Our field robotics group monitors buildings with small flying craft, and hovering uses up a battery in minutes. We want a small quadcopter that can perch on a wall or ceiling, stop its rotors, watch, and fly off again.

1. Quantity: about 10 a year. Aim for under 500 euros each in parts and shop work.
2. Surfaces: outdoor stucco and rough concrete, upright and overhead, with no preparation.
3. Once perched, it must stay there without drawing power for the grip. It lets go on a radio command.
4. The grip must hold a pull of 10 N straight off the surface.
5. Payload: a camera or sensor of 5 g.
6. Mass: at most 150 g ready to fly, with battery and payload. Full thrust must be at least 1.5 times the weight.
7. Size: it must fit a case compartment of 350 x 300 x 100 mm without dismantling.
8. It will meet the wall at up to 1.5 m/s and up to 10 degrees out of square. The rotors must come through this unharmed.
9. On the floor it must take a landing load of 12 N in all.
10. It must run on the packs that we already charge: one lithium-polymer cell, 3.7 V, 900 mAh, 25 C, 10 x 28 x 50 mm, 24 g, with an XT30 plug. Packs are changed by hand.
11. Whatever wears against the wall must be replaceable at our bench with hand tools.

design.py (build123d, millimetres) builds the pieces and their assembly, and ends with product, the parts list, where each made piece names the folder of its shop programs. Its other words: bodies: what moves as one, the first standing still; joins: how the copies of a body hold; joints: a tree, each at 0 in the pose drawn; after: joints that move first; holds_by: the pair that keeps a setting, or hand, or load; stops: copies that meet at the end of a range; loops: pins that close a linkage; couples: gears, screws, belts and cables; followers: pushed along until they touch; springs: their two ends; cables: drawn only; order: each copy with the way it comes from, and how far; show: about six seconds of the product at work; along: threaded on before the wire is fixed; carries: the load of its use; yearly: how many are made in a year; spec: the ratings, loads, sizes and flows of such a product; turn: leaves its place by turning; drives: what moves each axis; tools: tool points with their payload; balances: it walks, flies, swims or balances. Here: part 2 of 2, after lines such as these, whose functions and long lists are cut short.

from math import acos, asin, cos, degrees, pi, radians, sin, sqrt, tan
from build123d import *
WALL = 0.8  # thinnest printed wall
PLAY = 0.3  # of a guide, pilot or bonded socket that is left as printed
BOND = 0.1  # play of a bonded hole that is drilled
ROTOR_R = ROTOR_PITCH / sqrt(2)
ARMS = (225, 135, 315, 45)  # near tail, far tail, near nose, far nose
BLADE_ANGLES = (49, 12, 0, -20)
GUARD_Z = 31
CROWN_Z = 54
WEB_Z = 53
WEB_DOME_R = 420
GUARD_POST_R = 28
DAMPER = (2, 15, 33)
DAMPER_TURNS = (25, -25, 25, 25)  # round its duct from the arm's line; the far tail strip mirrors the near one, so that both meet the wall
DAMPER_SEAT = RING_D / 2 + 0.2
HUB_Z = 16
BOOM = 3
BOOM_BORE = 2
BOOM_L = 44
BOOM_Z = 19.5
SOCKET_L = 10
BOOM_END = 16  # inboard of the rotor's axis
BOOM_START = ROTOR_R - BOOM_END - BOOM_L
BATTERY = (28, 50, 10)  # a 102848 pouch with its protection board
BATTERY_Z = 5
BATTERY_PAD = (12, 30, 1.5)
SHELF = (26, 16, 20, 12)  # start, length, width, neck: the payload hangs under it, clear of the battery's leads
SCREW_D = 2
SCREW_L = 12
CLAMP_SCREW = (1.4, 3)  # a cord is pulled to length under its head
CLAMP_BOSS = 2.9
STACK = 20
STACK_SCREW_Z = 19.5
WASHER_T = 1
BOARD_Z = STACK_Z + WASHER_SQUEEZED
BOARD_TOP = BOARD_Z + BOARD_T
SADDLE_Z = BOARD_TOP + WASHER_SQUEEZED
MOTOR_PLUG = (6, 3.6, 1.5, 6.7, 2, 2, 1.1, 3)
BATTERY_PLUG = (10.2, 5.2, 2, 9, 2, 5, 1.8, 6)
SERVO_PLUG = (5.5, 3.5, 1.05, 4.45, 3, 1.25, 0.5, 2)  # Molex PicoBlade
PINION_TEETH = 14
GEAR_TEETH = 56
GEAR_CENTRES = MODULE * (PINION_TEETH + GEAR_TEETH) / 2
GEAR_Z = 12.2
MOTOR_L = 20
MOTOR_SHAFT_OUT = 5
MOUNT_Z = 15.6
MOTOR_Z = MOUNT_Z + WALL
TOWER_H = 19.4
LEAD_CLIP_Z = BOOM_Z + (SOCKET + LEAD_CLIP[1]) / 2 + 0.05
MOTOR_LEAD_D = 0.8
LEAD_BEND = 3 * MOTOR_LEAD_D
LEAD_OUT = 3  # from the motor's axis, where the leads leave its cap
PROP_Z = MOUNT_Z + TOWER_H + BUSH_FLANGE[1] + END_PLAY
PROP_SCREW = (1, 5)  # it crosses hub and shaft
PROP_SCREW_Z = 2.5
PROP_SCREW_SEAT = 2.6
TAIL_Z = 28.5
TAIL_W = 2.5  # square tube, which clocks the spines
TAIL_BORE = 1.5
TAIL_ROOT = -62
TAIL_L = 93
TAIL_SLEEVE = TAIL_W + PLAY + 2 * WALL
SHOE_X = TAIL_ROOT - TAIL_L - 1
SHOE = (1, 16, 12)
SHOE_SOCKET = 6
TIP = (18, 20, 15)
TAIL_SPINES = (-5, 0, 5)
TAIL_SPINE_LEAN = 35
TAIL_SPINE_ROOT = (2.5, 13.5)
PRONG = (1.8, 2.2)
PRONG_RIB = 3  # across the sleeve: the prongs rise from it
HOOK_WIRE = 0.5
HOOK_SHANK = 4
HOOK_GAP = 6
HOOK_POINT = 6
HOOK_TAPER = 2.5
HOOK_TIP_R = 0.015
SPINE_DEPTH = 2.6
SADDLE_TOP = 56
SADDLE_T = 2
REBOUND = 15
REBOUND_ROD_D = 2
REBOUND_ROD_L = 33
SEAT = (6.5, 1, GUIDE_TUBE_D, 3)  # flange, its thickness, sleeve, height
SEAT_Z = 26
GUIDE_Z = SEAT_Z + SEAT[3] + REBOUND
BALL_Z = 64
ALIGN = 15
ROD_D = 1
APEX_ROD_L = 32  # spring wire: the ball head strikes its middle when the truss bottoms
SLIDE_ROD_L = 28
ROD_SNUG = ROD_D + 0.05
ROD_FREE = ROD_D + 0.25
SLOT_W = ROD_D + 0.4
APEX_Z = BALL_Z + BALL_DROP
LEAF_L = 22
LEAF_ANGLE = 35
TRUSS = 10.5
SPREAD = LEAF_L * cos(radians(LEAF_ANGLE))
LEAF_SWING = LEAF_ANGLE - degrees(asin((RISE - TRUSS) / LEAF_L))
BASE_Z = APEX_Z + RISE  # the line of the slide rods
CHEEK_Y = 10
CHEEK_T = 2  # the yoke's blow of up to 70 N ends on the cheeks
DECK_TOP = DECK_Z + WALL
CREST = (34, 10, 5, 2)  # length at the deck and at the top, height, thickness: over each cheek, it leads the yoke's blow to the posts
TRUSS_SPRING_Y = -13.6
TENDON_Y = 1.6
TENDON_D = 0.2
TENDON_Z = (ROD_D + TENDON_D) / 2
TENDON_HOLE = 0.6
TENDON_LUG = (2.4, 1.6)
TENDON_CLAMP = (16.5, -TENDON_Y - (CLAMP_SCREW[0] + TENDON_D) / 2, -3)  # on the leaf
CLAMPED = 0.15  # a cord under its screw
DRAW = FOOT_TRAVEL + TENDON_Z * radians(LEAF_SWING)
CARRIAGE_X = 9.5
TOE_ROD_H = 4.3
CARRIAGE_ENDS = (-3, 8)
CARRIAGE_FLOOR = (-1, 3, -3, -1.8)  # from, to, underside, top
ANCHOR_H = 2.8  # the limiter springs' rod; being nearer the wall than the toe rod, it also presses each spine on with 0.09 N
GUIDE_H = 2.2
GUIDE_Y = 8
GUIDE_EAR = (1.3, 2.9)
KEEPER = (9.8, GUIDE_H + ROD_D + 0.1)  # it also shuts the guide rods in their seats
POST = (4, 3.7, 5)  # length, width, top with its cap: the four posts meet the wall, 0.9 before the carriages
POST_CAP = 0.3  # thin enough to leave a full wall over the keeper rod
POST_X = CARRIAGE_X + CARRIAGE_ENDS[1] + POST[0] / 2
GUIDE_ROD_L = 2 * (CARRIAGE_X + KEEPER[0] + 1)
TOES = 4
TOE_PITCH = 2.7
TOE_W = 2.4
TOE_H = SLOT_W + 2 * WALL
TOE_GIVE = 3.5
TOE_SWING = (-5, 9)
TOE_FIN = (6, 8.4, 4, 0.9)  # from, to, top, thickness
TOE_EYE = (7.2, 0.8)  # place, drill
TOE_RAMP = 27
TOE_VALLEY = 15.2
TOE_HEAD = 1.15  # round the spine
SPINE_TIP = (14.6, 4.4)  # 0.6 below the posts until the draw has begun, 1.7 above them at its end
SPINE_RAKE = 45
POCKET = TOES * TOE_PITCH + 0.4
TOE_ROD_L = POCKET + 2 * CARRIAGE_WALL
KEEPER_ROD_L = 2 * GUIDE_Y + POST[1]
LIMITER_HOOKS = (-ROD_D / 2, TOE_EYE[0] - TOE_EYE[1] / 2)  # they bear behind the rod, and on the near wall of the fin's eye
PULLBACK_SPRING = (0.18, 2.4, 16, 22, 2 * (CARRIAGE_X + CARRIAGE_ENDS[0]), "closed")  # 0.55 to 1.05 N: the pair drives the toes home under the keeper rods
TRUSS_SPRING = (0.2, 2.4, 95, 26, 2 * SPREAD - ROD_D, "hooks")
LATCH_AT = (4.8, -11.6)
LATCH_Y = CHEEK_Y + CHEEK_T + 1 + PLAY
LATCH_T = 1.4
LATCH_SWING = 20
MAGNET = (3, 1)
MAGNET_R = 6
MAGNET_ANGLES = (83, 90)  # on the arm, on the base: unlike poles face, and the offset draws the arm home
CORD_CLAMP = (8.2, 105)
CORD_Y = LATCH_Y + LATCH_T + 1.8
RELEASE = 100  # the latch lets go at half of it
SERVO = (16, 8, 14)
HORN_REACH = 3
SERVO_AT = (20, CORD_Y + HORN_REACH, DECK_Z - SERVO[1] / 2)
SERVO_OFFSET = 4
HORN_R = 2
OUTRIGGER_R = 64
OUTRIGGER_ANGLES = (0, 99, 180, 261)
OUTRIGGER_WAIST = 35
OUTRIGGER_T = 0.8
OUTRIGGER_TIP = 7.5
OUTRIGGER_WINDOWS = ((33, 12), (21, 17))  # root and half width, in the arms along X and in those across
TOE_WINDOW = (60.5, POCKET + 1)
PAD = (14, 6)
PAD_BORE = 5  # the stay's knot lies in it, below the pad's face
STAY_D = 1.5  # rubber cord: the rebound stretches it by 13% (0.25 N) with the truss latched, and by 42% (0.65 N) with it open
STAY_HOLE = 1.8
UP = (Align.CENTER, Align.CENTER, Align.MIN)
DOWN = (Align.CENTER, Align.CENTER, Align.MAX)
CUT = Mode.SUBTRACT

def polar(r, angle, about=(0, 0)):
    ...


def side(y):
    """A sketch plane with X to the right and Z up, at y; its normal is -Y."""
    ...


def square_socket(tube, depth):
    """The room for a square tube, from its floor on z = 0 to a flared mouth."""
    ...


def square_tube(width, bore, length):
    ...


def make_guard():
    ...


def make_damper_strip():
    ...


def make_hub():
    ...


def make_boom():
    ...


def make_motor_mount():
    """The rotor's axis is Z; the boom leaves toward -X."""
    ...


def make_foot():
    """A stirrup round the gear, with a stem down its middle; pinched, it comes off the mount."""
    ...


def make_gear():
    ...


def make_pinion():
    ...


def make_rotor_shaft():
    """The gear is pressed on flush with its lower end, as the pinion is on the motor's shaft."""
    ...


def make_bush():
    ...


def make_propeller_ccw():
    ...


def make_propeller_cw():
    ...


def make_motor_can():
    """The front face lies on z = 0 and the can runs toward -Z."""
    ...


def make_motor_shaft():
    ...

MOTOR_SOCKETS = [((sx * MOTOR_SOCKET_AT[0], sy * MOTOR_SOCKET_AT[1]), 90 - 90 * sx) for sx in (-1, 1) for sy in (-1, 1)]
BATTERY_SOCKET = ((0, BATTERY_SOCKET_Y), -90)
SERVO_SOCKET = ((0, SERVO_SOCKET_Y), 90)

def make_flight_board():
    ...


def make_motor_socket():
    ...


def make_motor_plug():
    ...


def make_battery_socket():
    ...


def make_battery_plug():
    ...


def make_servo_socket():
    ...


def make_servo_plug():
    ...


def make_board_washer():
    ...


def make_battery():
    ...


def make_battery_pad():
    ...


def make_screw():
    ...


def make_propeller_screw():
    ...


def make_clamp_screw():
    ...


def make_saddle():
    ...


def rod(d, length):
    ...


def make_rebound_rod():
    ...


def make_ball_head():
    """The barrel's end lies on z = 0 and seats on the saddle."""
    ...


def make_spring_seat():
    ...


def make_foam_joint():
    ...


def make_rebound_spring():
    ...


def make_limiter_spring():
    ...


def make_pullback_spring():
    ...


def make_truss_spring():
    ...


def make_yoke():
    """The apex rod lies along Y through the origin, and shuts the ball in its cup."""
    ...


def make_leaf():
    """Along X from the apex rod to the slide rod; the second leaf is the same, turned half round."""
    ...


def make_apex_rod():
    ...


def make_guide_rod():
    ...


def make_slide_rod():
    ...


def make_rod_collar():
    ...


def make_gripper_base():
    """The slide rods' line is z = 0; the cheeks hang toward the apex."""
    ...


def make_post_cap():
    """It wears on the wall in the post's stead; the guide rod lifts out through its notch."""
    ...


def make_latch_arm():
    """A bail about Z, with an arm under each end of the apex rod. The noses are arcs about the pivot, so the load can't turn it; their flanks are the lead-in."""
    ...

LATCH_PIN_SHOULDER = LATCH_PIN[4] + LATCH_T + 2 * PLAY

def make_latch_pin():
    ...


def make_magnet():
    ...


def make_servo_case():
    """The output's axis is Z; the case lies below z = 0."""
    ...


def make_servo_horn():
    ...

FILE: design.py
# ---------------------------------------------------------------- spines

def make_carriage():
    """The toe rod lies along Y through the origin and the toes point to +X; the limiter springs hook over a second rod above it."""
    (rear, front), (start, end, under, floor), (ear_l, ear_d) = CARRIAGE_ENDS, CARRIAGE_FLOOR, GUIDE_EAR
    top, low = GUIDE_H + ear_d / 2, DECK_TOP + PLAY - TOE_ROD_H
    with BuildPart() as carriage:
        with BuildSketch(Plane.XZ):  # side walls
            Polygon((rear, top), (rear, low), (start, under), (end, under), (end, floor), (front, GUIDE_H - ear_d / 2), (front, top), align=None)
            with Locations((0, ANCHOR_H)):
                Circle(ROD_D / 2 + WALL)
        extrude(amount=TOE_ROD_L / 2, both=True)
        with Locations((0, 0, floor)):
            Box(4 * front, POCKET, 4 * top, align=UP, mode=CUT)
        with Locations((start, 0)):
            Box(front, POCKET, 4 * top, align=(Align.MAX, Align.CENTER, Align.CENTER), mode=CUT)
        for x, foot in ((rear, low), (front - ear_l, GUIDE_H - ear_d / 2)):  # ears on the guide rods
            with Locations((x, 0, foot)), GridLocations(0, 2 * GUIDE_Y, 1, 2):
                Box(ear_l, ear_d, top - foot, align=(Align.MIN, Align.CENTER, Align.MIN))
        with BuildSketch(side(TENDON_Y)):  # eye for the tendon
            with Locations((start + TENDON_LUG[0] / 2, TENDON_Z - TOE_ROD_H)):
                Circle(TENDON_LUG[0] / 2)
                Rectangle(TENDON_LUG[0], TENDON_LUG[0] / 2, align=(Align.CENTER, Align.MIN))
                Circle(TENDON_HOLE / 2, mode=CUT)
        extrude(amount=TENDON_LUG[1] / 2, both=True)
        with Locations(Plane.YZ), Locations((-GUIDE_Y, GUIDE_H), (GUIDE_Y, GUIDE_H)):
            Hole(ROD_FREE / 2)
        with Locations(Plane.XZ), Locations((0, 0), (0, ANCHOR_H)):
            Hole(ROD_SNUG / 2)
    return carriage.part


SPINE_ROOT = polar(HOOK_POINT, -SPINE_RAKE, SPINE_TIP)
SPINE_PLACE = Pos(SPINE_ROOT[0], 0, SPINE_ROOT[1]) * Rot(Y=SPINE_RAKE - 90)


def make_toe():
    """A stiff link: its slot rides on the toe rod, the spring hooks into its fin, and the keeper rod lies on its ramp."""
    fin_from, fin_to, fin_top, fin_t = TOE_FIN
    touch, half = polar(ROD_D / 2, -90 - TOE_RAMP, KEEPER), TOE_H / 2
    ramp = [(x, touch[1] - (x - touch[0]) * tan(radians(TOE_RAMP))) for x in (TOE_VALLEY, fin_to)]
    mouth, heel = (polar(along, 180 - SPINE_RAKE, SPINE_ROOT) for along in (SPINE_DEPTH, -WALL))
    tail = -TOE_GIVE
    with BuildPart() as toe:
        with BuildSketch(Plane.XZ):
            Polygon((tail, -half), (SPINE_ROOT[0], -half), polar(TOE_HEAD, 90 - SPINE_RAKE, heel), polar(TOE_HEAD, 90 - SPINE_RAKE, mouth), polar(TOE_HEAD, -90 - SPINE_RAKE, mouth),
                    *ramp, (fin_to, half), (tail, half), align=None)
            with Locations((tail, 0)):
                Circle(half)
            with Locations((-TOE_GIVE / 2, 0)):
                SlotOverall(TOE_GIVE + ROD_D, SLOT_W, mode=CUT)
        extrude(amount=TOE_W / 2, both=True)
        with BuildSketch(Plane.XZ):
            Polygon((fin_from, half), (fin_to, half), ramp[1], (TOE_EYE[0] + 0.5, fin_top), (fin_from, fin_top), align=None)
            with Locations((TOE_EYE[0], ANCHOR_H)):
                Circle(TOE_EYE[1] / 2, mode=CUT)
        extrude(amount=fin_t / 2, both=True)
        with Locations(SPINE_PLACE):
            Cylinder((HOOK_WIRE + BOND) / 2, SPINE_DEPTH, align=UP, mode=CUT)
    return toe.part


def make_toe_rod():
    return rod(ROD_D, TOE_ROD_L)


def make_keeper_rod():
    return rod(ROD_D, KEEPER_ROD_L)


def make_spine():
    """A hook's point, cropped where its bend begins; it points along Z."""
    with BuildPart() as point:
        Cylinder(HOOK_WIRE / 2, HOOK_POINT - HOOK_TAPER, align=UP)
        with Locations((0, 0, HOOK_POINT)):
            Cone(HOOK_WIRE / 2, HOOK_TIP_R, HOOK_TAPER, align=DOWN)
    return point.part


def make_tail_spine():
    """The cropped shank runs along X from the origin; the bend turns up toward Z, and the point comes back over the shank."""
    with BuildPart() as hook:
        with BuildLine(Plane.XZ) as path:
            Line((0, 0), (HOOK_SHANK, 0))
            CenterArc((HOOK_SHANK, HOOK_GAP / 2), HOOK_GAP / 2, -90, 180)
        with BuildSketch(Plane.YZ):
            Circle(HOOK_WIRE / 2)
        sweep(path=path.wire())
        with Locations(Pos(HOOK_SHANK, 0, HOOK_GAP) * Rot(Y=-90)):
            add(make_spine())
    return hook.part


def make_outrigger_plate():
    """A four-pointed springy plate; its pads touch first and square the gripper to the wall."""
    turns = [*OUTRIGGER_ANGLES, 360]
    with BuildPart() as plate:
        with BuildSketch() as star:
            with BuildLine():
                for a, b in zip(turns, turns[1:]):
                    here, there = polar(OUTRIGGER_R, a), polar(OUTRIGGER_R, b)
                    ThreePointArc(polar(OUTRIGGER_TIP, a - 75, here), polar(OUTRIGGER_TIP, a, here), polar(OUTRIGGER_TIP, a + 75, here))
                    ThreePointArc(polar(OUTRIGGER_TIP, a + 75, here), polar(OUTRIGGER_WAIST, (a + b) / 2), polar(OUTRIGGER_TIP, b - 75, there))
            make_face()
            Rectangle(2 * (CARRIAGE_X + CARRIAGE_ENDS[1] + POST[0] + PLAY), 2 * (CHEEK_Y + CREST[3] + PLAY), mode=CUT)  # the base's posts and crests locate it
            RectangleRounded(*TOE_WINDOW, 1, mode=CUT)
            for turn in OUTRIGGER_ANGLES:
                root, wide = OUTRIGGER_WINDOWS[turn % 180 != 0]
                with BuildSketch(mode=Mode.PRIVATE) as window:
                    Polygon((root, -wide), (OUTRIGGER_R - 9, 0), (root, wide), align=None)
                    fillet(window.vertices(), 2)
                add(window.sketch.rotate(Axis.Z, turn), mode=CUT)
            with Locations((-OUTRIGGER_R, 0)):
                Circle(STAY_HOLE / 2, mode=CUT)
        extrude(amount=OUTRIGGER_T)
    return plate.part


def make_outrigger_pad():
    with BuildPart() as pad:
        Cylinder(PAD[0] / 2, PAD[1], align=UP)
        Hole(PAD_BORE / 2)
    return pad.part


# ---------------------------------------------------------------- tail

def make_tail_rod():
    return square_tube(TAIL_W, TAIL_BORE, TAIL_L)


def tail_spine_place(y):
    return Pos(TAIL_SPINE_ROOT[0], y, TAIL_SPINE_ROOT[1]) * Rot(Y=TAIL_SPINE_LEAN)


def make_tail_shoe():
    """The tip is bonded to the face x = 0; the rod enters from +X."""
    (x, z), (deep, wide), top = TAIL_SPINE_ROOT, PRONG, SHOE[2] / 2
    with BuildPart() as shoe:
        with BuildSketch(Plane.YZ):
            RectangleRounded(*SHOE[1:], 1.5)
        extrude(amount=SHOE[0])
        Box(SHOE[0] + SHOE_SOCKET, TAIL_SLEEVE, TAIL_SLEEVE, align=(Align.MIN, Align.CENTER, Align.CENTER))
        Box(PRONG_RIB, SHOE[1], TAIL_SLEEVE, align=(Align.MIN, Align.CENTER, Align.CENTER))
        with BuildSketch(*[side(y) for y in TAIL_SPINES]):  # prongs
            Polygon((0, TAIL_SLEEVE / 2), (PRONG_RIB, TAIL_SLEEVE / 2), (x + deep / 2, z - 0.5), (x - deep / 2, z), (0, top), align=None)
        extrude(amount=wide / 2 - 0.2, both=True)
        with Locations(*[tail_spine_place(y) for y in TAIL_SPINES]), Locations(Plane.YZ):  # bosses in which the spines are potted
            with Locations((0, 0, -WALL)):
                Cylinder(wide / 2, SPINE_DEPTH + WALL, align=UP)
            Cylinder((HOOK_WIRE + BOND) / 2, SPINE_DEPTH, align=UP, mode=CUT)
        with Locations(Plane.YZ.offset(SHOE[0])):
            add(square_socket(TAIL_W, SHOE_SOCKET), mode=CUT)
    return shoe.part


def make_tail_tip():
    with BuildPart() as tip:
        with BuildSketch() as outline:
            Rectangle(TIP[0], TIP[2], align=(Align.MAX, Align.CENTER))
            fillet(outline.vertices().group_by(Axis.X)[0], 5)
            fillet(outline.vertices().group_by(Axis.X)[-1], 1.5)
        extrude(amount=TIP[1])
    return tip.part


# ---------------------------------------------------------------- places

ARM = [Rot(Z=turn) * Pos(ROTOR_R, 0) for turn in ARMS]
MOTOR = [arm * Pos(-GEAR_CENTRES, 0, MOTOR_Z) * Rot(X=180) for arm in ARM]
ROTOR = [Pos(*polar(ROTOR_R, turn)) * Rot(Z=blade) for turn, blade in zip(ARMS, BLADE_ANGLES)]
STACK_POSTS = [Pos(*polar(STACK / sqrt(2), turn)) for turn in ARMS]
SIDES = (Rot(Z=0), Rot(Z=180))  # nose, tail
BASE = Pos(0, 0, BASE_Z)
LEAF = [s * Pos(0, 0, APEX_Z) * Rot(Y=-LEAF_ANGLE) for s in SIDES]
CARRIAGES = [s * BASE * Pos(CARRIAGE_X, 0, TOE_ROD_H) for s in SIDES]
GUIDES = [BASE * Pos(0, y, TOE_ROD_H + GUIDE_H) for y in (-GUIDE_Y, GUIDE_Y)]
POST_CAPS = [s * BASE * Pos(POST_X, y, TOE_ROD_H + POST[2] - POST_CAP) for s in SIDES for y in (-GUIDE_Y, GUIDE_Y)]
DAMPERS = [arm * Rot(Z=turn) for arm, turn in zip(ARM, DAMPER_TURNS)]
TOE = [c * Pos(0, (k - (TOES - 1) / 2) * TOE_PITCH) for c in CARRIAGES for k in range(TOES)]
LATCH = BASE * Pos(LATCH_AT[0], 0, LATCH_AT[1]) * Rot(X=90)
SERVO_PLACE = BASE * Pos(*SERVO_AT) * Rot(X=90)
HORN = SERVO_PLACE * Rot(Z=-RELEASE / 2)
SHOE_PLACE = Pos(SHOE_X, 0, TAIL_Z)
ALONG_X, ALONG_Y = Rot(Y=90), Rot(X=-90)
SLIDE_RODS = [BASE * Pos(x, CHEEK_Y + CHEEK_T - SLIDE_ROD_L) * ALONG_Y for x in (SPREAD, -SPREAD)]
APEX_COLLARS = [s * Pos(0, CHEEK_Y + CHEEK_T, APEX_Z) * ALONG_Y for s in SIDES]


def on_board(place):
    return Pos(*place[0], BOARD_TOP) * Rot(Z=place[1])


if __name__ == "__main__":
    boom, mount, foot, bush = make_boom(), make_motor_mount(), make_foot(), make_bush()
    can, motor_shaft, pinion, gear, shaft = make_motor_can(), make_motor_shaft(), make_pinion(), make_gear(), make_rotor_shaft()
    ccw, cw, prop_screw = make_propeller_ccw(), make_propeller_cw(), make_propeller_screw()
    screw, washer, strip, pad = make_screw(), make_board_washer(), make_damper_strip(), make_outrigger_pad()
    leaf, limiter, clamp_screw = make_leaf(), make_limiter_spring(), make_clamp_screw()
    carriage, toe, spine, tail_spine, magnet = make_carriage(), make_toe(), make_spine(), make_tail_spine(), make_magnet()
    assembly = Compound(children=[
        Pos(0, 0, HUB_Z) * make_hub(),  # Hub-1
        Pos(0, 0, GUARD_Z) * make_guard(),  # Guard-1
        *[place * Pos(DAMPER_SEAT, 0, GUARD_Z + DAMPER[2] / 2) * ALONG_X * strip for place in DAMPERS],  # Damper strip
        *[Rot(Z=turn) * Pos(GUARD_POST_R, 0, HUB_Z) * Rot(X=180) * screw for turn in ARMS],  # Guard screw
        *[Rot(Z=turn) * Pos(BOOM_START, 0, BOOM_Z) * ALONG_X * boom for turn in ARMS],  # Boom
        *[a * Pos(0, 0, MOUNT_Z) * mount for a in ARM],  # Motor mount
        *[a * foot for a in ARM],  # Foot
        *[a * end * bush for a in ARM for end in (Pos(0, 0, MOUNT_Z), Pos(0, 0, MOUNT_Z + TOWER_H) * Rot(X=180))],  # Bush
        *[m * can for m in MOTOR],  # Motor can
        *[m * motor_shaft for m in MOTOR],  # Motor shaft
        *[a * Pos(-GEAR_CENTRES, 0, MOTOR_Z - MOTOR_SHAFT_OUT) * Rot(Z=180 / PINION_TEETH) * pinion for a in ARM],  # Pinion
        *[a * Pos(0, 0, GEAR_Z) * gear for a in ARM],  # Gear
        *[r * Pos(0, 0, GEAR_Z) * shaft for r in ROTOR],  # Rotor shaft
        ROTOR[0] * Pos(0, 0, PROP_Z) * cw,  # Orange propeller CW-1
        ROTOR[1] * Pos(0, 0, PROP_Z) * ccw,  # Orange propeller CCW-1
        ROTOR[2] * Pos(0, 0, PROP_Z) * ccw,  # Black propeller CCW-1
        ROTOR[3] * Pos(0, 0, PROP_Z) * cw,  # Black propeller CW-1
        *[r * Pos(0, -PROP_SCREW_SEAT, PROP_Z + PROP_SCREW_Z) * Rot(X=90) * prop_screw for r in ROTOR],  # Propeller screw
        Pos(0, 0, BOARD_Z) * make_flight_board(),  # Flight board-1
        *[p * Pos(0, 0, z) * washer for z in (BOARD_Z - WASHER_T, BOARD_TOP) for p in STACK_POSTS],  # Board washer
        *[on_board(s) * make_motor_socket() for s in MOTOR_SOCKETS],  # Motor socket
        *[on_board(s) * make_motor_plug() for s in MOTOR_SOCKETS],  # Motor plug
        on_board(BATTERY_SOCKET) * make_battery_socket(),  # Battery socket-1
        on_board(BATTERY_SOCKET) * make_battery_plug(),  # Battery plug-1
        on_board(SERVO_SOCKET) * make_servo_socket(),  # Servo socket-1
        on_board(SERVO_SOCKET) * make_servo_plug(),  # Servo plug-1
        Pos(0, 0, BATTERY_Z) * make_battery(),  # Battery-1
        Pos(0, 0, HUB_Z - BATTERY_PAD[2]) * make_battery_pad(),  # Battery pad-1
        Pos(0, 0, SADDLE_Z) * make_saddle(),  # Saddle-1
        *[p * Pos(0, 0, STACK_SCREW_Z) * Rot(X=180) * screw for p in STACK_POSTS],  # Saddle screw
        Pos(0, 0, SEAT_Z) * make_rebound_rod(),  # Rebound rod-1
        Pos(0, 0, SEAT_Z) * make_spring_seat(),  # Spring seat-1
        Pos(0, 0, SEAT_Z + SEAT[1]) * make_rebound_spring(),  # Rebound spring-1
        Pos(0, 0, SADDLE_TOP) * make_ball_head(),  # Ball head-1
        Pos(0, 0, SADDLE_TOP) * make_foam_joint(),  # Foam joint-1
        Pos(0, 0, APEX_Z) * make_yoke(),  # Yoke-1
        Pos(0, -APEX_ROD_L / 2, APEX_Z) * ALONG_Y * make_apex_rod(),  # Apex rod-1
        *[place * leaf for place in LEAF],  # Leaf
        *[place * Pos(TENDON_CLAMP) * Pos(0, 0, -CLAMPED) * Rot(X=180) * clamp_screw for place in LEAF],  # Tendon screw
        *[place * make_slide_rod() for place in SLIDE_RODS],  # Slide rod
        *[place * make_rod_collar() for place in (*SLIDE_RODS, *APEX_COLLARS)],  # Rod collar
        BASE * Pos(ROD_D / 2 - SPREAD, TRUSS_SPRING_Y) * ALONG_X * make_truss_spring(),  # Truss spring-1
        BASE * make_gripper_base(),  # Gripper base-1
        *[place * make_post_cap() for place in POST_CAPS],  # Post cap
        *[place * Pos(-GUIDE_ROD_L / 2, 0) * ALONG_X * make_guide_rod() for place in GUIDES],  # Guide rod
        *[place * Pos(-PULLBACK_SPRING[4] / 2, 0) * ALONG_X * make_pullback_spring() for place in GUIDES],  # Pullback spring
        *[place * carriage for place in CARRIAGES],  # Carriage
        *[place * Pos(0, -TOE_ROD_L / 2, z) * ALONG_Y * make_toe_rod() for place in CARRIAGES for z in (0, ANCHOR_H)],  # Toe rod
        *[place * Pos(KEEPER[0], -KEEPER_ROD_L / 2, KEEPER[1]) * ALONG_Y * make_keeper_rod() for place in CARRIAGES],  # Keeper rod
        *[place * toe for place in TOE],  # Toe
        *[place * SPINE_PLACE * spine for place in TOE],  # Spine
        *[place * Pos(LIMITER_HOOKS[0], 0, ANCHOR_H) * ALONG_X * limiter for place in TOE],  # Limiter spring
        LATCH * make_latch_arm(),  # Latch arm-1
        *[LATCH * Rot(X=turn) * Pos(0, 0, PLAY - LATCH_Y - LATCH_PIN_SHOULDER) * make_latch_pin() for turn in (0, 180)],  # Latch pin
        LATCH * Pos(*polar(MAGNET_R, MAGNET_ANGLES[0]), -LATCH_Y - LATCH_T) * magnet,  # Magnet-1
        LATCH * Pos(*polar(MAGNET_R, MAGNET_ANGLES[1]), PLAY - LATCH_Y) * magnet,  # Magnet-2
        LATCH * Pos(*polar(*CORD_CLAMP), -CORD_Y - CLAMPED) * Rot(X=180) * clamp_screw,  # Cord screw-1
        SERVO_PLACE * make_servo_case(),  # Servo case-1
        HORN * make_servo_horn(),  # Servo horn-1
        BASE * Pos(0, 0, DECK_TOP) * make_outrigger_plate(),  # Outrigger plate-1
        *[BASE * Pos(*polar(OUTRIGGER_R, turn), DECK_TOP + OUTRIGGER_T) * pad for turn in OUTRIGGER_ANGLES],  # Outrigger pad
        Pos(TAIL_ROOT - TAIL_L, 0, TAIL_Z) * ALONG_X * make_tail_rod(),  # Tail rod-1
        SHOE_PLACE * make_tail_shoe(),  # Tail shoe-1
        SHOE_PLACE * Pos(0, TIP[1] / 2) * Rot(X=90) * make_tail_tip(),  # Tail tip-1
        *[SHOE_PLACE * tail_spine_place(y) * tail_spine for y in TAIL_SPINES],  # Tail spine
    ])


# ---------------------------------------------------------------- product

def spot(place, x=0, y=0, z=0):
    return [round(v, 3) for v in (place * Pos(x, y, z)).position]


def way(place, x=0, y=0, z=0):
    return [round(v, 3) for v in ((place * Pos(x, y, z)).position - place.position).normalized()]


def route(body, place, *points):
    """Cable points (x, y, z, dx, dy, dz) given in a place's own coordinates."""
    return [[body, spot(place, *p[:3]), way(place, *p[3:])] for p in points]


def plug_end(place, kind, pole):
    """Where a lead enters its plug."""
    _, height, _, before, poles, pitch, _, grip = kind
    return route("frame", on_board(place), (before + grip, (pole - (poles - 1) / 2) * pitch, height / 2, -1, 0, 0))


def motor_lead(k, pole):
    """Up out of the can's cap, over and down through both clips, along the boom and round the guard's post."""
    y, cap, eye, down = 0.9 * pole - 0.45, MOTOR_Z + MOTOR_L - 0.4, LEAD_CLIP_Z, -GEAR_CENTRES - LEAD_OUT - 2 * LEAD_BEND
    (sx, sy), _ = MOTOR_SOCKETS[k]
    sx, sy = sx / abs(sx), sy / abs(sy)
    out = sx * sy * (pole - 0.5)
    return [*route("frame", ARM[k], (down + 2 * LEAD_BEND, y, cap, 0, 0, 1), (down + LEAD_BEND, y, cap + LEAD_BEND, -1, 0, 0), (down, y, cap, 0, 0, -1),
                   (down, y, eye + 4, 0, 0, -1), (down - 4, y, eye, -1, 0, 0), (-BOOM_END - SOCKET_L - 1, y, eye, -1, 0, 0),
                   (-BOOM_END - 20, y, eye - 1.2, -1, 0, 0), (BOOM_START + SOCKET_L + 8 - ROTOR_R, y, eye - 0.6, -1, 0, 0)),
            *route("frame", Pos(), (sx * (30.5 - out), sy * 24, eye + 1.5, 0, -sy, 0), (sx * (30.5 - out), sy * 17, BOARD_TOP + 2, 0, -sy, 0)),
            *plug_end(MOTOR_SOCKETS[k], MOTOR_PLUG, pole)]


def battery_lead(pole):
    """Out of the pack's far end and in one wide loop round its nose side, the red lead outermost."""
    out, z, end, flank = 1 - 2 * pole, BATTERY_Z + BATTERY[2] / 2, BATTERY[1] / 2, BATTERY[0] / 2 + 8
    return [*route("frame", Pos(), (-10 - out, end, z, 0, 1, 0), (1, end + 12 + out, z - 2, 1, 0, 0), (flank + out, end - 9, z - 3, 0, -1, 0),
                   (flank + out, 7 - end, z - 1, 0, -1, 0.1), (7 - out, -end - 14 - out, BOARD_Z, -1, 0, 0.5)),
            *plug_end(BATTERY_SOCKET, BATTERY_PLUG, pole)]


def servo_lead(pole):
    """A slack loop for the rebound, then down through the guard's hatch."""
    s = 0.7 * (pole - 1)
    return [*route("gripper", BASE, (SERVO_AT[0] - SERVO_OFFSET - SERVO[0] / 2, SERVO_AT[1] + SERVO[2] - 2, SERVO_AT[2] - 1 + s, -1, 0, 0), (-14 - s, 30, -10, 0, 0, -1)),
            *route("frame", Pos(), (-4, 24, CROWN_Z + 7 - s, 1, -0.5, 0), (3 - s, 19, CROWN_Z, 0, 0, -1), (-s, 29, GUARD_Z + 1, 0, 0, -1)),
            *plug_end(SERVO_SOCKET, SERVO_PLUG, pole)]


def tendon(k):
    """From under the screw on one leaf, round that leaf's slide rod, to the eye on the opposite carriage."""
    leaf, carriage = ("nose leaf", "tail leaf")[k], ("tail spines", "nose spines")[k]
    wrap = [(LEAF_L + TENDON_Z * sin(radians(a)), -TENDON_Y, -TENDON_Z * cos(radians(a)), cos(radians(a)), 0, sin(radians(a))) for a in (30, 90, 180 - LEAF_ANGLE)]
    x, _, z = TENDON_CLAMP
    return [*route(leaf, LEAF[k], (x, -TENDON_Y, z - TENDON_D / 2, 1, 0, 0), (x + CLAMP_BOSS / 2, -TENDON_Y, z - TENDON_D / 2, 1, 0, 0.3), *wrap),
            *route(carriage, CARRIAGES[1 - k], (CARRIAGE_FLOOR[0], TENDON_Y, TENDON_Z - TOE_ROD_H, 1, 0, 0))]


def made(folder, material, finish, **more):
    return {"folder": folder, "material": material, "finish": finish, **more}


def bought(name, material, finish, grams, **more):
    return {"bought": name, "material": material, "finish": finish, "grams": grams, **more}


def carbon(name, area, length):
    return bought(f"pultruded carbon fibre {name}, cut to {length:g} mm", "carbon fibre", "#1c1c1e plastic", round(area * length * 0.00155, 3))


def carbon_rod(d, length):
    return carbon(f"rod {d:g} mm", pi * d**2 / 4, length)


def carbon_tube(width, bore, length):
    return carbon(f"square tube {width:g} x {width:g}, bore {bore:g}", width**2 - pi * bore**2 / 4, length)


def moulded_propeller(hand, colour):
    return bought(f"propeller 110 mm {hand}, moulded and balanced, D bore 2, cross screw hole", "ABS", colour, 1.3)


def copies(name, *numbers):
    return [f"{name}-{n}" for n in numbers]


def put(names, way=(0, 0, 1), travel=30):
    return {"put": [names] if isinstance(names, str) else names, "from": list(way), "travel": travel}


def group(name, first, *steps):
    return {"group": name, "steps": [{"put": [first] if isinstance(first, str) else first}, *steps]}


BLACK, PALE, ORANGE, YELLOW, WHITE = "#1e1d20 plastic", "#eadfbd plastic", "#f2571c plastic", "#e8d84a plastic", "#f4f2ea plastic"
MOTOR_NAME = "coreless motor 8.5 x 20, knurled shaft 1, 3.7 V, 46000 rpm"
SERVO_NAME = "sub-micro servo 2 g, 16 x 8 x 14, 3.7 V, 0.02 N m, travel 120 deg in 0.2 s"
PROPELLERS = ("Orange propeller CW-1", "Orange propeller CCW-1", "Black propeller CCW-1", "Black propeller CW-1")
SENSE = (-1, 1, 1, -1)
FOUR, BOTH = (1, 2, 3, 4), ((1, "nose"), (2, "tail"))
EIGHT = range(1, 2 * TOES + 1)
SPINE_SETS = [f"{end} spines" for _, end in BOTH for _ in range(TOES)]
HOOK_NAME = "barbless fish hook no. 10, hardened steel, wire 0.5, tip radius 0.015"
X, Y, Z, BELOW = [1, 0, 0], [0, 1, 0], [0, 0, 1], [0, 0, -1]
RATIO = GEAR_TEETH / PINION_TEETH
PULL_OFF = 10


def arm_steps(n):
    out = way(ARM[n - 1], 1)
    return [
        group(f"shaft {n}", f"Rotor shaft-{n}", put(f"Gear-{n}", BELOW, 6)),
        group(f"motor {n}", [f"Motor can-{n}", f"Motor shaft-{n}"], put(f"Pinion-{n}", BELOW, 6)),
        group(f"arm {n}", f"Motor mount-{n}", put(f"Bush-{2 * n - 1}", BELOW, 6), put(f"Bush-{2 * n}", Z, 6), put(f"@motor {n}"), put(f"@shaft {n}", BELOW, 35),
              put(f"Foot-{n}", BELOW, 10), put(PROPELLERS[n - 1], Z, 12), put(f"Propeller screw-{n}", way(ROTOR[n - 1], 0, -1), 8), put(f"Boom-{n}", [-v for v in out], 14)),
        put(f"@arm {n}", out, 14)]


def spine_steps(n):
    toes = range(TOES * (n - 1) + 1, TOES * n + 1)
    return group(f"spine set {n}", f"Carriage-{n}", *[put(f"Toe-{k}", Z, 8) for k in toes], put(copies("Toe rod", 2 * n - 1, 2 * n), way(SIDES[n - 1], 0, 1), 16),
                 put(copies("Limiter spring", *toes), Z, 5), put(copies("Spine", *toes), way(CARRIAGES[n - 1] * SPINE_PLACE, 0, 0, 1), 4))


def rotors(turns):
    return {f"rotor {n}": 360 * turns * sense for n, sense in zip(FOUR, SENSE)}


product = {
    "name": "Wall-perching quadcopter with opposed microspines",
    "yearly": 10,
    "balances": True,
    "pieces": {
        "Hub": made("hub", "PA12", BLACK),
        "Guard": made("guard", "PA12", BLACK),
        "Damper strip": made("damper_strip", "foam", "#d6c8a6 plastic"),
        "Guard screw": {"bought": f"TAPPING {SCREW_D}x{SCREW_L}"},
        "Saddle screw": {"bought": f"TAPPING {SCREW_D}x{SCREW_L}"},
        "Boom": carbon_tube(BOOM, BOOM_BORE, BOOM_L),
        "Motor mount": made("motor_mount", "PA12", BLACK),
        "Foot": made("foot", "PA12", BLACK),
        "Bush": made("bush", "phosphor bronze", "bronze"),
        "Motor can": bought(MOTOR_NAME, "steel, nickel plated", "nickel", 5.47),
        "Motor shaft": bought(MOTOR_NAME, "stainless steel", "steel", 0.18),
        "Pinion": made("pinion", "PA6", WHITE),
        "Gear": made("gear", "acetal (POM)", WHITE),
        "Rotor shaft": made("rotor_shaft", "stainless steel 420", "steel"),
        "Orange propeller CCW": moulded_propeller("CCW", ORANGE),
        "Orange propeller CW": moulded_propeller("CW", ORANGE),
        "Black propeller CW": moulded_propeller("CW", BLACK),
        "Black propeller CCW": moulded_propeller("CCW", BLACK),
        "Propeller screw": {"bought": f"TAPPING {PROP_SCREW[0]}x{PROP_SCREW[1]}"},
        "Flight board": made("flight_board", "FR4", "black"),
        "Board washer": made("board_washer", "silicone", "red rubber"),
        "Motor socket": bought("BT2.0 board socket, 2 poles, 9 A, side entry, keyed", "nylon", WHITE, 0.3),
        "Motor plug": bought("BT2.0 cable plug, 2 poles, 9 A, keyed", "nylon", WHITE, 0.25),
        "Battery socket": bought("XT30 board socket, 2 poles, 30 A, side entry, keyed", "nylon", "red plastic", 1.1),
        "Battery plug": bought("XT30 cable plug, 2 poles, 30 A, keyed", "nylon", "red plastic", 0.9),
        "Servo socket": bought("Molex PicoBlade socket 53048-0310, 3 poles, side entry", "nylon", WHITE, 0.08),
        "Servo plug": bought("Molex PicoBlade plug 51021-0300, 3 poles", "nylon", WHITE, 0.04),
        "Battery": bought("lithium polymer cell 102848, 3.7 V, 900 mAh, 25 C, 50 C for 10 s, 10 x 28 x 50 with its 35 A protection board and thermistor", "cell in aluminium foil", "#8c8c8c plastic", 24),
        "Battery pad": made("battery_pad", "foam", BLACK),
        "Saddle": made("saddle", "PA12", PALE),
        "Rebound rod": carbon_rod(REBOUND_ROD_D, REBOUND_ROD_L),
        "Spring seat": made("spring_seat", "aluminium 7075-T6", "aluminium"),
        "Rebound spring": made("rebound_spring", "spring steel", "steel"),
        "Ball head": made("ball_head", "aluminium 7075-T6", "aluminium"),
        "Foam joint": made("foam_joint", "foam", WHITE),
        "Yoke": made("yoke", "PA12", PALE),
        "Apex rod": bought(f"straight spring wire {ROD_D:g} mm, EN 10270-3 1.4310, cut to {APEX_ROD_L:g} mm", "stainless spring steel 301", "steel", 0.2),
        "Slide rod": carbon_rod(ROD_D, SLIDE_ROD_L),
        "Rod collar": made("rod_collar", "aluminium 7075-T6", "aluminium"),
        "Guide rod": carbon_rod(ROD_D, GUIDE_ROD_L),
        "Toe rod": carbon_rod(ROD_D, TOE_ROD_L),
        "Keeper rod": carbon_rod(ROD_D, KEEPER_ROD_L),
        "Leaf": made("leaf", "PA12", PALE),
        "Tendon screw": {"bought": f"TAPPING {CLAMP_SCREW[0]}x{CLAMP_SCREW[1]}"},
        "Cord screw": {"bought": f"TAPPING {CLAMP_SCREW[0]}x{CLAMP_SCREW[1]}"},
        "Limiter spring": made("limiter_spring", "spring steel", "steel"),
        "Truss spring": made("truss_spring", "spring steel", "steel"),
        "Pullback spring": made("pullback_spring", "spring steel", "steel"),
        "Gripper base": made("gripper_base", "PA12", PALE),
        "Post cap": made("post_cap", "stainless spring steel 301", "steel"),
        "Carriage": made("carriage", "PA12", PALE),
        "Toe": made("toe", "PA12", PALE),
        "Spine": bought(f"{HOOK_NAME}, cropped to its point", "hardened steel", "steel", 0.007),
        "Latch arm": made("latch_arm", "PA12", PALE),
        "Latch pin": made("latch_pin", "aluminium 7075-T6", "aluminium"),
        "Magnet": {"bought": f"MAGNET {MAGNET[0]}x{MAGNET[1]}"},
        "Servo case": bought(SERVO_NAME, "nylon", "#2a2a30 plastic", 1.9),
        "Servo horn": bought(SERVO_NAME, "acetal", WHITE, 0.1),
        "Outrigger plate": made("outrigger_plate", "ABS", PALE),
        "Outrigger pad": made("outrigger_pad", "foam", WHITE),
        "Tail rod": carbon_tube(TAIL_W, TAIL_BORE, TAIL_L),
        "Tail shoe": made("tail_shoe", "PA12", YELLOW),
        "Tail tip": made("tail_tip", "foam", YELLOW),
        "Tail spine": bought(f"{HOOK_NAME}, shank cropped", "hardened steel", "steel", 0.03),
    },

    "bodies": {
        "frame": ["Hub-1"],
        **{f"rotor {n}": [f"Rotor shaft-{n}", f"Gear-{n}", PROPELLERS[n - 1], f"Propeller screw-{n}"] for n in FOUR},
        **{f"armature {n}": [f"Motor shaft-{n}", f"Pinion-{n}"] for n in FOUR},
        "tether": ["Rebound rod-1", "Spring seat-1", "Ball head-1"],
        "yoke": ["Yoke-1", "Apex rod-1", *copies("Rod collar", 3, 4)],
        "gripper": ["Gripper base-1", *copies("Post cap", *FOUR), "Outrigger plate-1", *copies("Outrigger pad", *FOUR), *copies("Guide rod", 1, 2), *copies("Keeper rod", 1, 2), *copies("Latch pin", 1, 2),
                    "Magnet-2", "Servo case-1"],
        **{f"{end} leaf": [f"Leaf-{n}", f"Slide rod-{n}", f"Rod collar-{n}", f"Tendon screw-{n}"] for n, end in BOTH},
        **{f"{end} spines": [f"Carriage-{n}", *copies("Toe rod", 2 * n - 1, 2 * n)] for n, end in BOTH},
        **{f"toe {k}": [f"Toe-{k}", f"Spine-{k}"] for k in EIGHT},
        "latch": ["Latch arm-1", "Magnet-1", "Cord screw-1"],
        "horn": ["Servo horn-1"],
    },
    # Motors, keeper rods and toe rods are bonded with silicone, which peels off; the rods get it last, in the countersinks of their outer ends.
    # So is all that wears on the wall: damper strips, outrigger pads, post caps, the tail's tip on its shoe, and the shoe on its rod.
    # Without the two keeper rods both spine sets lift off as one cartridge, and a worn toe comes off its rod.
    # All other bonds are epoxy, the booms' made in a jig that holds the rotors' axes. Plugs hold by friction.
    "joins": [
        *(join for n in FOUR for join in (
            [f"Boom-{n}", "Hub-1", "glue"], [f"Boom-{n}", f"Motor mount-{n}", "glue"], [f"Foot-{n}", f"Motor mount-{n}", "snap"],
            [f"Bush-{2 * n - 1}", f"Motor mount-{n}", "glue"], [f"Bush-{2 * n}", f"Motor mount-{n}", "glue"], [f"Motor can-{n}", f"Motor mount-{n}", "glue"],
            [f"Pinion-{n}", f"Motor shaft-{n}", "press"], [f"Gear-{n}", f"Rotor shaft-{n}", "press"],
            [f"Damper strip-{n}", "Guard-1", "glue"], [f"Outrigger pad-{n}", "Outrigger plate-1", "glue"], [f"Post cap-{n}", "Gripper base-1", "glue"],
            [f"Motor socket-{n}", "Flight board-1", "solder"], [f"Motor plug-{n}", f"Motor socket-{n}", "press"])),
        *(join for name in ("Battery", "Servo") for join in ([f"{name} socket-1", "Flight board-1", "solder"], [f"{name} plug-1", f"{name} socket-1", "press"])),
        ["Battery pad-1", "Hub-1", "glue"], ["Battery-1", "Hub-1", "snap"],
        ["Foam joint-1", "Saddle-1", "glue"], ["Ball head-1", "Rebound rod-1", "glue"], ["Spring seat-1", "Rebound rod-1", "glue"],
        *(join for n in (1, 2) for join in ([f"Slide rod-{n}", f"Leaf-{n}", "glue"], [f"Rod collar-{n}", f"Slide rod-{n}", "glue"], [f"Rod collar-{n + 2}", "Apex rod-1", "glue"],
                                               [f"Keeper rod-{n}", "Gripper base-1", "glue"], [f"Latch pin-{n}", "Gripper base-1", "press"],
                                               *([rod, f"Carriage-{n}", "glue"] for rod in copies("Toe rod", 2 * n - 1, 2 * n)))),
        *([f"Spine-{k}", f"Toe-{k}", "glue"] for k in EIGHT),
        ["Magnet-1", "Latch arm-1", "glue"],
        *([name, "Gripper base-1", "glue"] for name in ("Magnet-2", "Servo case-1", "Outrigger plate-1")),
        *(["Tail rod-1", name, "glue"] for name in ("Guard-1", "Tail shoe-1")),
        *([name, "Tail shoe-1", "glue"] for name in ("Tail tip-1", *copies("Tail spine", 1, 2, 3))),
    ],
    "joints": [
        *({"name": f"rotor {n}", "type": "hinge", "on": "frame", "moves": f"rotor {n}", "at": spot(ARM[n - 1], z=MOUNT_Z + TOWER_H / 2), "axis": Z} for n in FOUR),
        *({"name": f"motor {n}", "type": "hinge", "on": "frame", "moves": f"armature {n}", "at": spot(MOTOR[n - 1]), "axis": Z} for n in FOUR),
        {"name": "rebound", "type": "slide", "on": "frame", "moves": "tether", "at": [0, 0, (GUIDE_Z + SADDLE_TOP) / 2], "axis": Z, "range": [0, REBOUND]},
        # No stop limits the turn: the foam's friction and the elastic stay keep it within this range
        {"name": "align", "type": "ball", "on": "tether", "moves": "yoke", "at": [0, 0, BALL_Z], "axis": Z,
         "range": {"tilt": [-ALIGN, ALIGN], "lean": [-ALIGN, ALIGN], "turn": [-ALIGN, ALIGN]}, "holds_by": ["Foam joint-1", "Yoke-1"]},
        # The blow on the wall shuts the truss, the latch holds it, and its springs open it again.
        {"name": "truss", "type": "slide", "on": "yoke", "moves": "gripper", "at": [0, 0, APEX_Z], "axis": BELOW, "range": [0, TRUSS], "after": {"release": RELEASE},
         "holds_by": "load"},
        *({"name": f"{end} leaf", "type": "hinge", "on": "yoke", "moves": f"{end} leaf", "at": [0, 0, APEX_Z], "axis": way(SIDES[n - 1], 0, 1), "range": [0, LEAF_SWING]} for n, end in BOTH),
        *({"name": f"{end} spines", "type": "slide", "on": "gripper", "moves": f"{end} spines", "at": spot(CARRIAGES[n - 1]), "axis": way(SIDES[n - 1], -1), "range": [0, DRAW]} for n, end in BOTH),
        # A toe slides out only against the draw, when its spine has caught
        *({"name": f"toe {k}", "type": "turn-slide", "on": carriage, "moves": f"toe {k}", "at": spot(place), "axis": way(place, 1), "about": way(place, 0, -1),
           "range": {"slide": [0, TOE_GIVE], "turn": list(TOE_SWING)}, "after": {"release": RELEASE, "truss": TRUSS}} for k, place, carriage in zip(EIGHT, TOE, SPINE_SETS)),
        {"name": "release", "type": "hinge", "on": "gripper", "moves": "horn", "at": spot(SERVO_PLACE), "axis": [0, -1, 0], "range": [0, RELEASE]},
        {"name": "latch", "type": "hinge", "on": "gripper", "moves": "latch", "at": spot(LATCH), "axis": Y, "range": [0, LATCH_SWING]},
    ],
    "loops": [{"type": "slot", "between": ["gripper", f"{end} leaf"], "at": spot(LEAF[n - 1], LEAF_L), "axis": Y, "along": X} for n, end in BOTH],
    "couples": [
        *({"follows": f"motor {n}", "drive": f"rotor {n}", "ratio": -RATIO, "between": [f"Pinion-{n}", f"Gear-{n}"]} for n in FOUR),
        *({"follows": f"{end} spines", "drive": f"{other} leaf", "ratio": DRAW / LEAF_SWING, "cable": True} for end, other in (("nose", "tail"), ("tail", "nose"))),
        {"follows": "latch", "drive": "release", "ratio": LATCH_SWING / RELEASE, "cable": True},
    ],
    "followers": [{"joint": f"toe {k}.turn", "between": [f"Toe-{k}", f"Keeper rod-{1 + (k > TOES)}"], "toward": 1} for k in EIGHT],
    "stops": [
        {"joint": "rebound", "at": 0, "between": ["Ball head-1", "Saddle-1"]},
        {"joint": "rebound", "at": REBOUND, "between": ["Spring seat-1", "Saddle-1"]},
        {"joint": "truss", "at": 0, "between": ["Slide rod-1", "Gripper base-1"]},
        {"joint": "truss", "at": TRUSS, "between": ["Yoke-1", "Gripper base-1"]},
        {"joint": "latch", "at": 0, "between": ["Latch arm-1", "Gripper base-1"]},
    ],
    "springs": [
        {"copy": "Rebound spring-1", "from": ["tether", [0, 0, SEAT_Z + SEAT[1]]], "to": ["frame", [0, 0, SADDLE_TOP - SADDLE_T]]},
        {"copy": "Truss spring-1", "from": ["tail leaf", spot(BASE, -TRUSS_SPRING[4] / 2, TRUSS_SPRING_Y)], "to": ["nose leaf", spot(BASE, TRUSS_SPRING[4] / 2, TRUSS_SPRING_Y)]},
        *({"copy": f"Pullback spring-{n}", "from": ["tail spines", spot(place, -PULLBACK_SPRING[4] / 2)], "to": ["nose spines", spot(place, PULLBACK_SPRING[4] / 2)]}
          for n, place in enumerate(GUIDES, 1)),
        *({"copy": f"Limiter spring-{k}", "from": [carriage, spot(place, LIMITER_HOOKS[0], 0, ANCHOR_H)], "to": [f"toe {k}", spot(place, LIMITER_HOOKS[1], 0, ANCHOR_H)]}
          for k, place, carriage in zip(EIGHT, TOE, SPINE_SETS)),
    ],
    # Each motor gives 1.6 mN m at 2.2 A and 34,000 rpm on a loaded cell; through 4:1 that is 8,500 rpm and about 0.57 N of thrust.
    "drives": [
        *({"joint": f"rotor {n}", "by": [f"Motor can-{n}", f"Motor shaft-{n}"], "rated": 0.0058, "peak": 0.012, "speed": 51000} for n in FOUR),
        {"joint": "release", "by": ["Servo case-1", "Servo horn-1"], "rated": 0.007, "peak": 0.02, "speed": 600},
    ],
    "carries": [{"on": copies("Spine", *EIGHT), "newtons": PULL_OFF, "way": Z}],
    "tools": [{"on": "Hub-1", "at": [SHELF[0] + SHELF[1] / 2, 0, HUB_Z], "payload_kg": 0.005}],
    # Rail VBAT: the cell, 3.7 V, 9 A at full thrust and 18.5 A with every drive at its peak, through the 1.8 mm leads and J1 (30 A). Pulling this plug cuts every drive.
    # Rail +3V0: regulator U4 from VBAT, 3.0 V, 40 mA, for processor U1, inertial sensor U2, receiver U3 and current amplifiers U5 to U8, all on the board.
    # Motors 1 to 4: VBAT, 2.2 A each and 4.6 A at the peak, switched by Q1 to Q4 (15 A), through J2 to J5 (9 A) and their own 0.8 mm leads; the gates fall to off without a signal.
    # A motor's winding is 0.44 ohm, 8.4 A stalled. U1 reads each motor's shunt (R15 to R18) through its amplifier, 0.5 V an ampere, in every pulse, holds it to 4.6 A, and stops one that stays there for 0.5 s.
    # Release servo: VBAT, 0.3 A stalled, with its pulse from U1, through J6 and three 0.6 mm leads: brown on pin 1 (ground), red on pin 2 (VBAT), orange on pin 3 (pulse).
    "cables": [
        *({"d": MOTOR_LEAD_D, "finish": f"{colour} plastic", "through": motor_lead(k, pole)}
          for k, sense in enumerate(SENSE) for pole, colour in enumerate(("red", "blue")[::sense])),  # two motors have their leads crossed, and run backward
        *({"d": 1.8, "finish": f"{colour} rubber", "through": battery_lead(pole)} for pole, colour in enumerate(("red", "white"))),
        *({"d": 0.6, "finish": f"{colour} plastic", "through": servo_lead(pole)} for pole, colour in enumerate(("brown", "red", "orange"))),
        *({"d": TENDON_D, "finish": "yellow fabric", "through": tendon(k)} for k in (0, 1)),  # aramid tendons
        {"d": TENDON_D, "finish": "yellow fabric", "through": [  # release cord
            ["horn", spot(HORN, 0, -HORN_R, HORN_REACH), [-1, 0, 0]],
            ["latch", spot(LATCH, *polar((CLAMP_SCREW[0] + TENDON_D) / 2, 90, polar(*CORD_CLAMP)), -CORD_Y - TENDON_D / 2), [-1, 0, 0]]]},
        {"d": STAY_D, "finish": "#ead9b0 rubber", "through": [  # elastic stay, knotted in the tail pad and under the guard's web, without tension
            ["gripper", spot(BASE, -OUTRIGGER_R, 0, DECK_TOP + OUTRIGGER_T), BELOW], ["frame", [-OUTRIGGER_R, 0, WEB_Z - OUTRIGGER_R**2 / (2 * WEB_DOME_R) - WALL], BELOW]]},
    ],
    "order": [
        {"put": ["Hub-1"]},
        put("Battery pad-1", [0, -1, 0], 40),
        *(step for n in FOUR for step in arm_steps(n)),
        put(copies("Board washer", *FOUR), Z, 8),
        group("board", "Flight board-1", put([*copies("Motor socket", *FOUR), "Battery socket-1", "Servo socket-1"], Z, 6)),
        put("@board"),
        put(copies("Board washer", 5, 6, 7, 8), Z, 8),
        put(copies("Motor plug", 1, 2), [-1, 0, 0], 7), put(copies("Motor plug", 3, 4), X, 7),
        put("Guard-1", Z, 40),
        put(copies("Guard screw", *FOUR), BELOW, 20),
        *(put(f"Damper strip-{n}", way(DAMPERS[n - 1], 1), 10) for n in FOUR),
        group("tether", "Ball head-1", put("Rebound rod-1", BELOW, 6)),
        *(group(f"leaf {n}", f"Leaf-{n}", put(f"Tendon screw-{n}", way(LEAF[n - 1], 0, 0, -1), 5)) for n in (1, 2)),
        group("truss", "Yoke-1", put("@tether", Z, 45), put("@leaf 1", way(LEAF[0], 1), 10), put("@leaf 2", way(LEAF[1], 1), 10), put("Apex rod-1", Y, 32),
              put("Rod collar-3", Y, 6), put("Rod collar-4", [0, -1, 0], 6)),
        spine_steps(1), spine_steps(2),
        group("spines", "@spine set 1", put(copies("Guide rod", 1, 2), [-1, 0, 0], 20), put(copies("Pullback spring", 1, 2), [-1, 0, 0], 30), put("@spine set 2", [-1, 0, 0], 20)),
        group("latch", "Latch arm-1", put("Magnet-1", Y, 4), put("Cord screw-1", Y, 5)),
        group("gripper", "Gripper base-1", put("Magnet-2", Y, 6), put("@truss", BELOW, 25), put(copies("Slide rod", 1, 2), [0, -1, 0]),
              put("Truss spring-1", [0, -1, 0], 6), put(copies("Rod collar", 1, 2), [0, -1, 0], 4),
              put("@latch", X, 30), put("Latch pin-1", Y, 6), put("Latch pin-2", [0, -1, 0], 6), put(["Servo case-1", "Servo horn-1"], BELOW, 15),
              put("Outrigger plate-1", Z, 12), put(copies("Outrigger pad", *FOUR), Z, 8), put("@spines", Z, 12), put(copies("Keeper rod", 1, 2), Y, 22),
              put(copies("Post cap", *FOUR), Z, 8)),
        group("perching gear", "Saddle-1", put("Foam joint-1", Z, 8), put("@gripper", Z, 35), put("Rebound spring-1", BELOW), put("Spring seat-1", BELOW, 12)),
        put("@perching gear", Z, 40),
        put(copies("Saddle screw", *FOUR), BELOW, 25),
        put("Servo plug-1", Y, 5),
        group("tail", "Tail shoe-1", put(copies("Tail spine", 1, 2, 3), way(tail_spine_place(0), 1), 6), put("Tail tip-1", [-1, 0, 0], 10), put("Tail rod-1", X, 10)),
        put("@tail", [-1, 0, 0], 110),
        put("Battery-1", Y, 60),
        put("Battery plug-1", [0, -1, 0], 10),
    ],
    "show": [
        {"move": rotors(3), "seconds": 1.2, "steady": True},
        {"move": {**rotors(4), "align.lean": -12, "release": RELEASE}, "seconds": 0.6},
        {"move": {**rotors(5), "truss": TRUSS}, "seconds": 0.6},
        {"move": {"release": 0}, "seconds": 0.3},
        {"move": {"rebound": REBOUND}, "seconds": 0.6},
        {"move": {"rebound": 4, "align.tilt": 8}, "seconds": 0.7},
        {"move": {"release": RELEASE}, "seconds": 0.4},
        {"move": {"truss": 0, "rebound": 0, "align.lean": 0, "align.tilt": 0}, "seconds": 0.6},
        {"move": {**rotors(8), "release": 0}, "seconds": 1.2, "steady": True},
    ],
    # A perch at 1.5 m/s ends with a blow of up to 70 N on the truss's stop.
    "spec": {"grams": 133, "volts": 3.7, "watts": 33, "loads": [
        {"joint": "rebound", "newtons": PULL_OFF}, {"joint": "truss", "newtons": 70},
        *({"on": f"Foot-{n}", "newtons": 3, "way": Z} for n in FOUR)]},
}
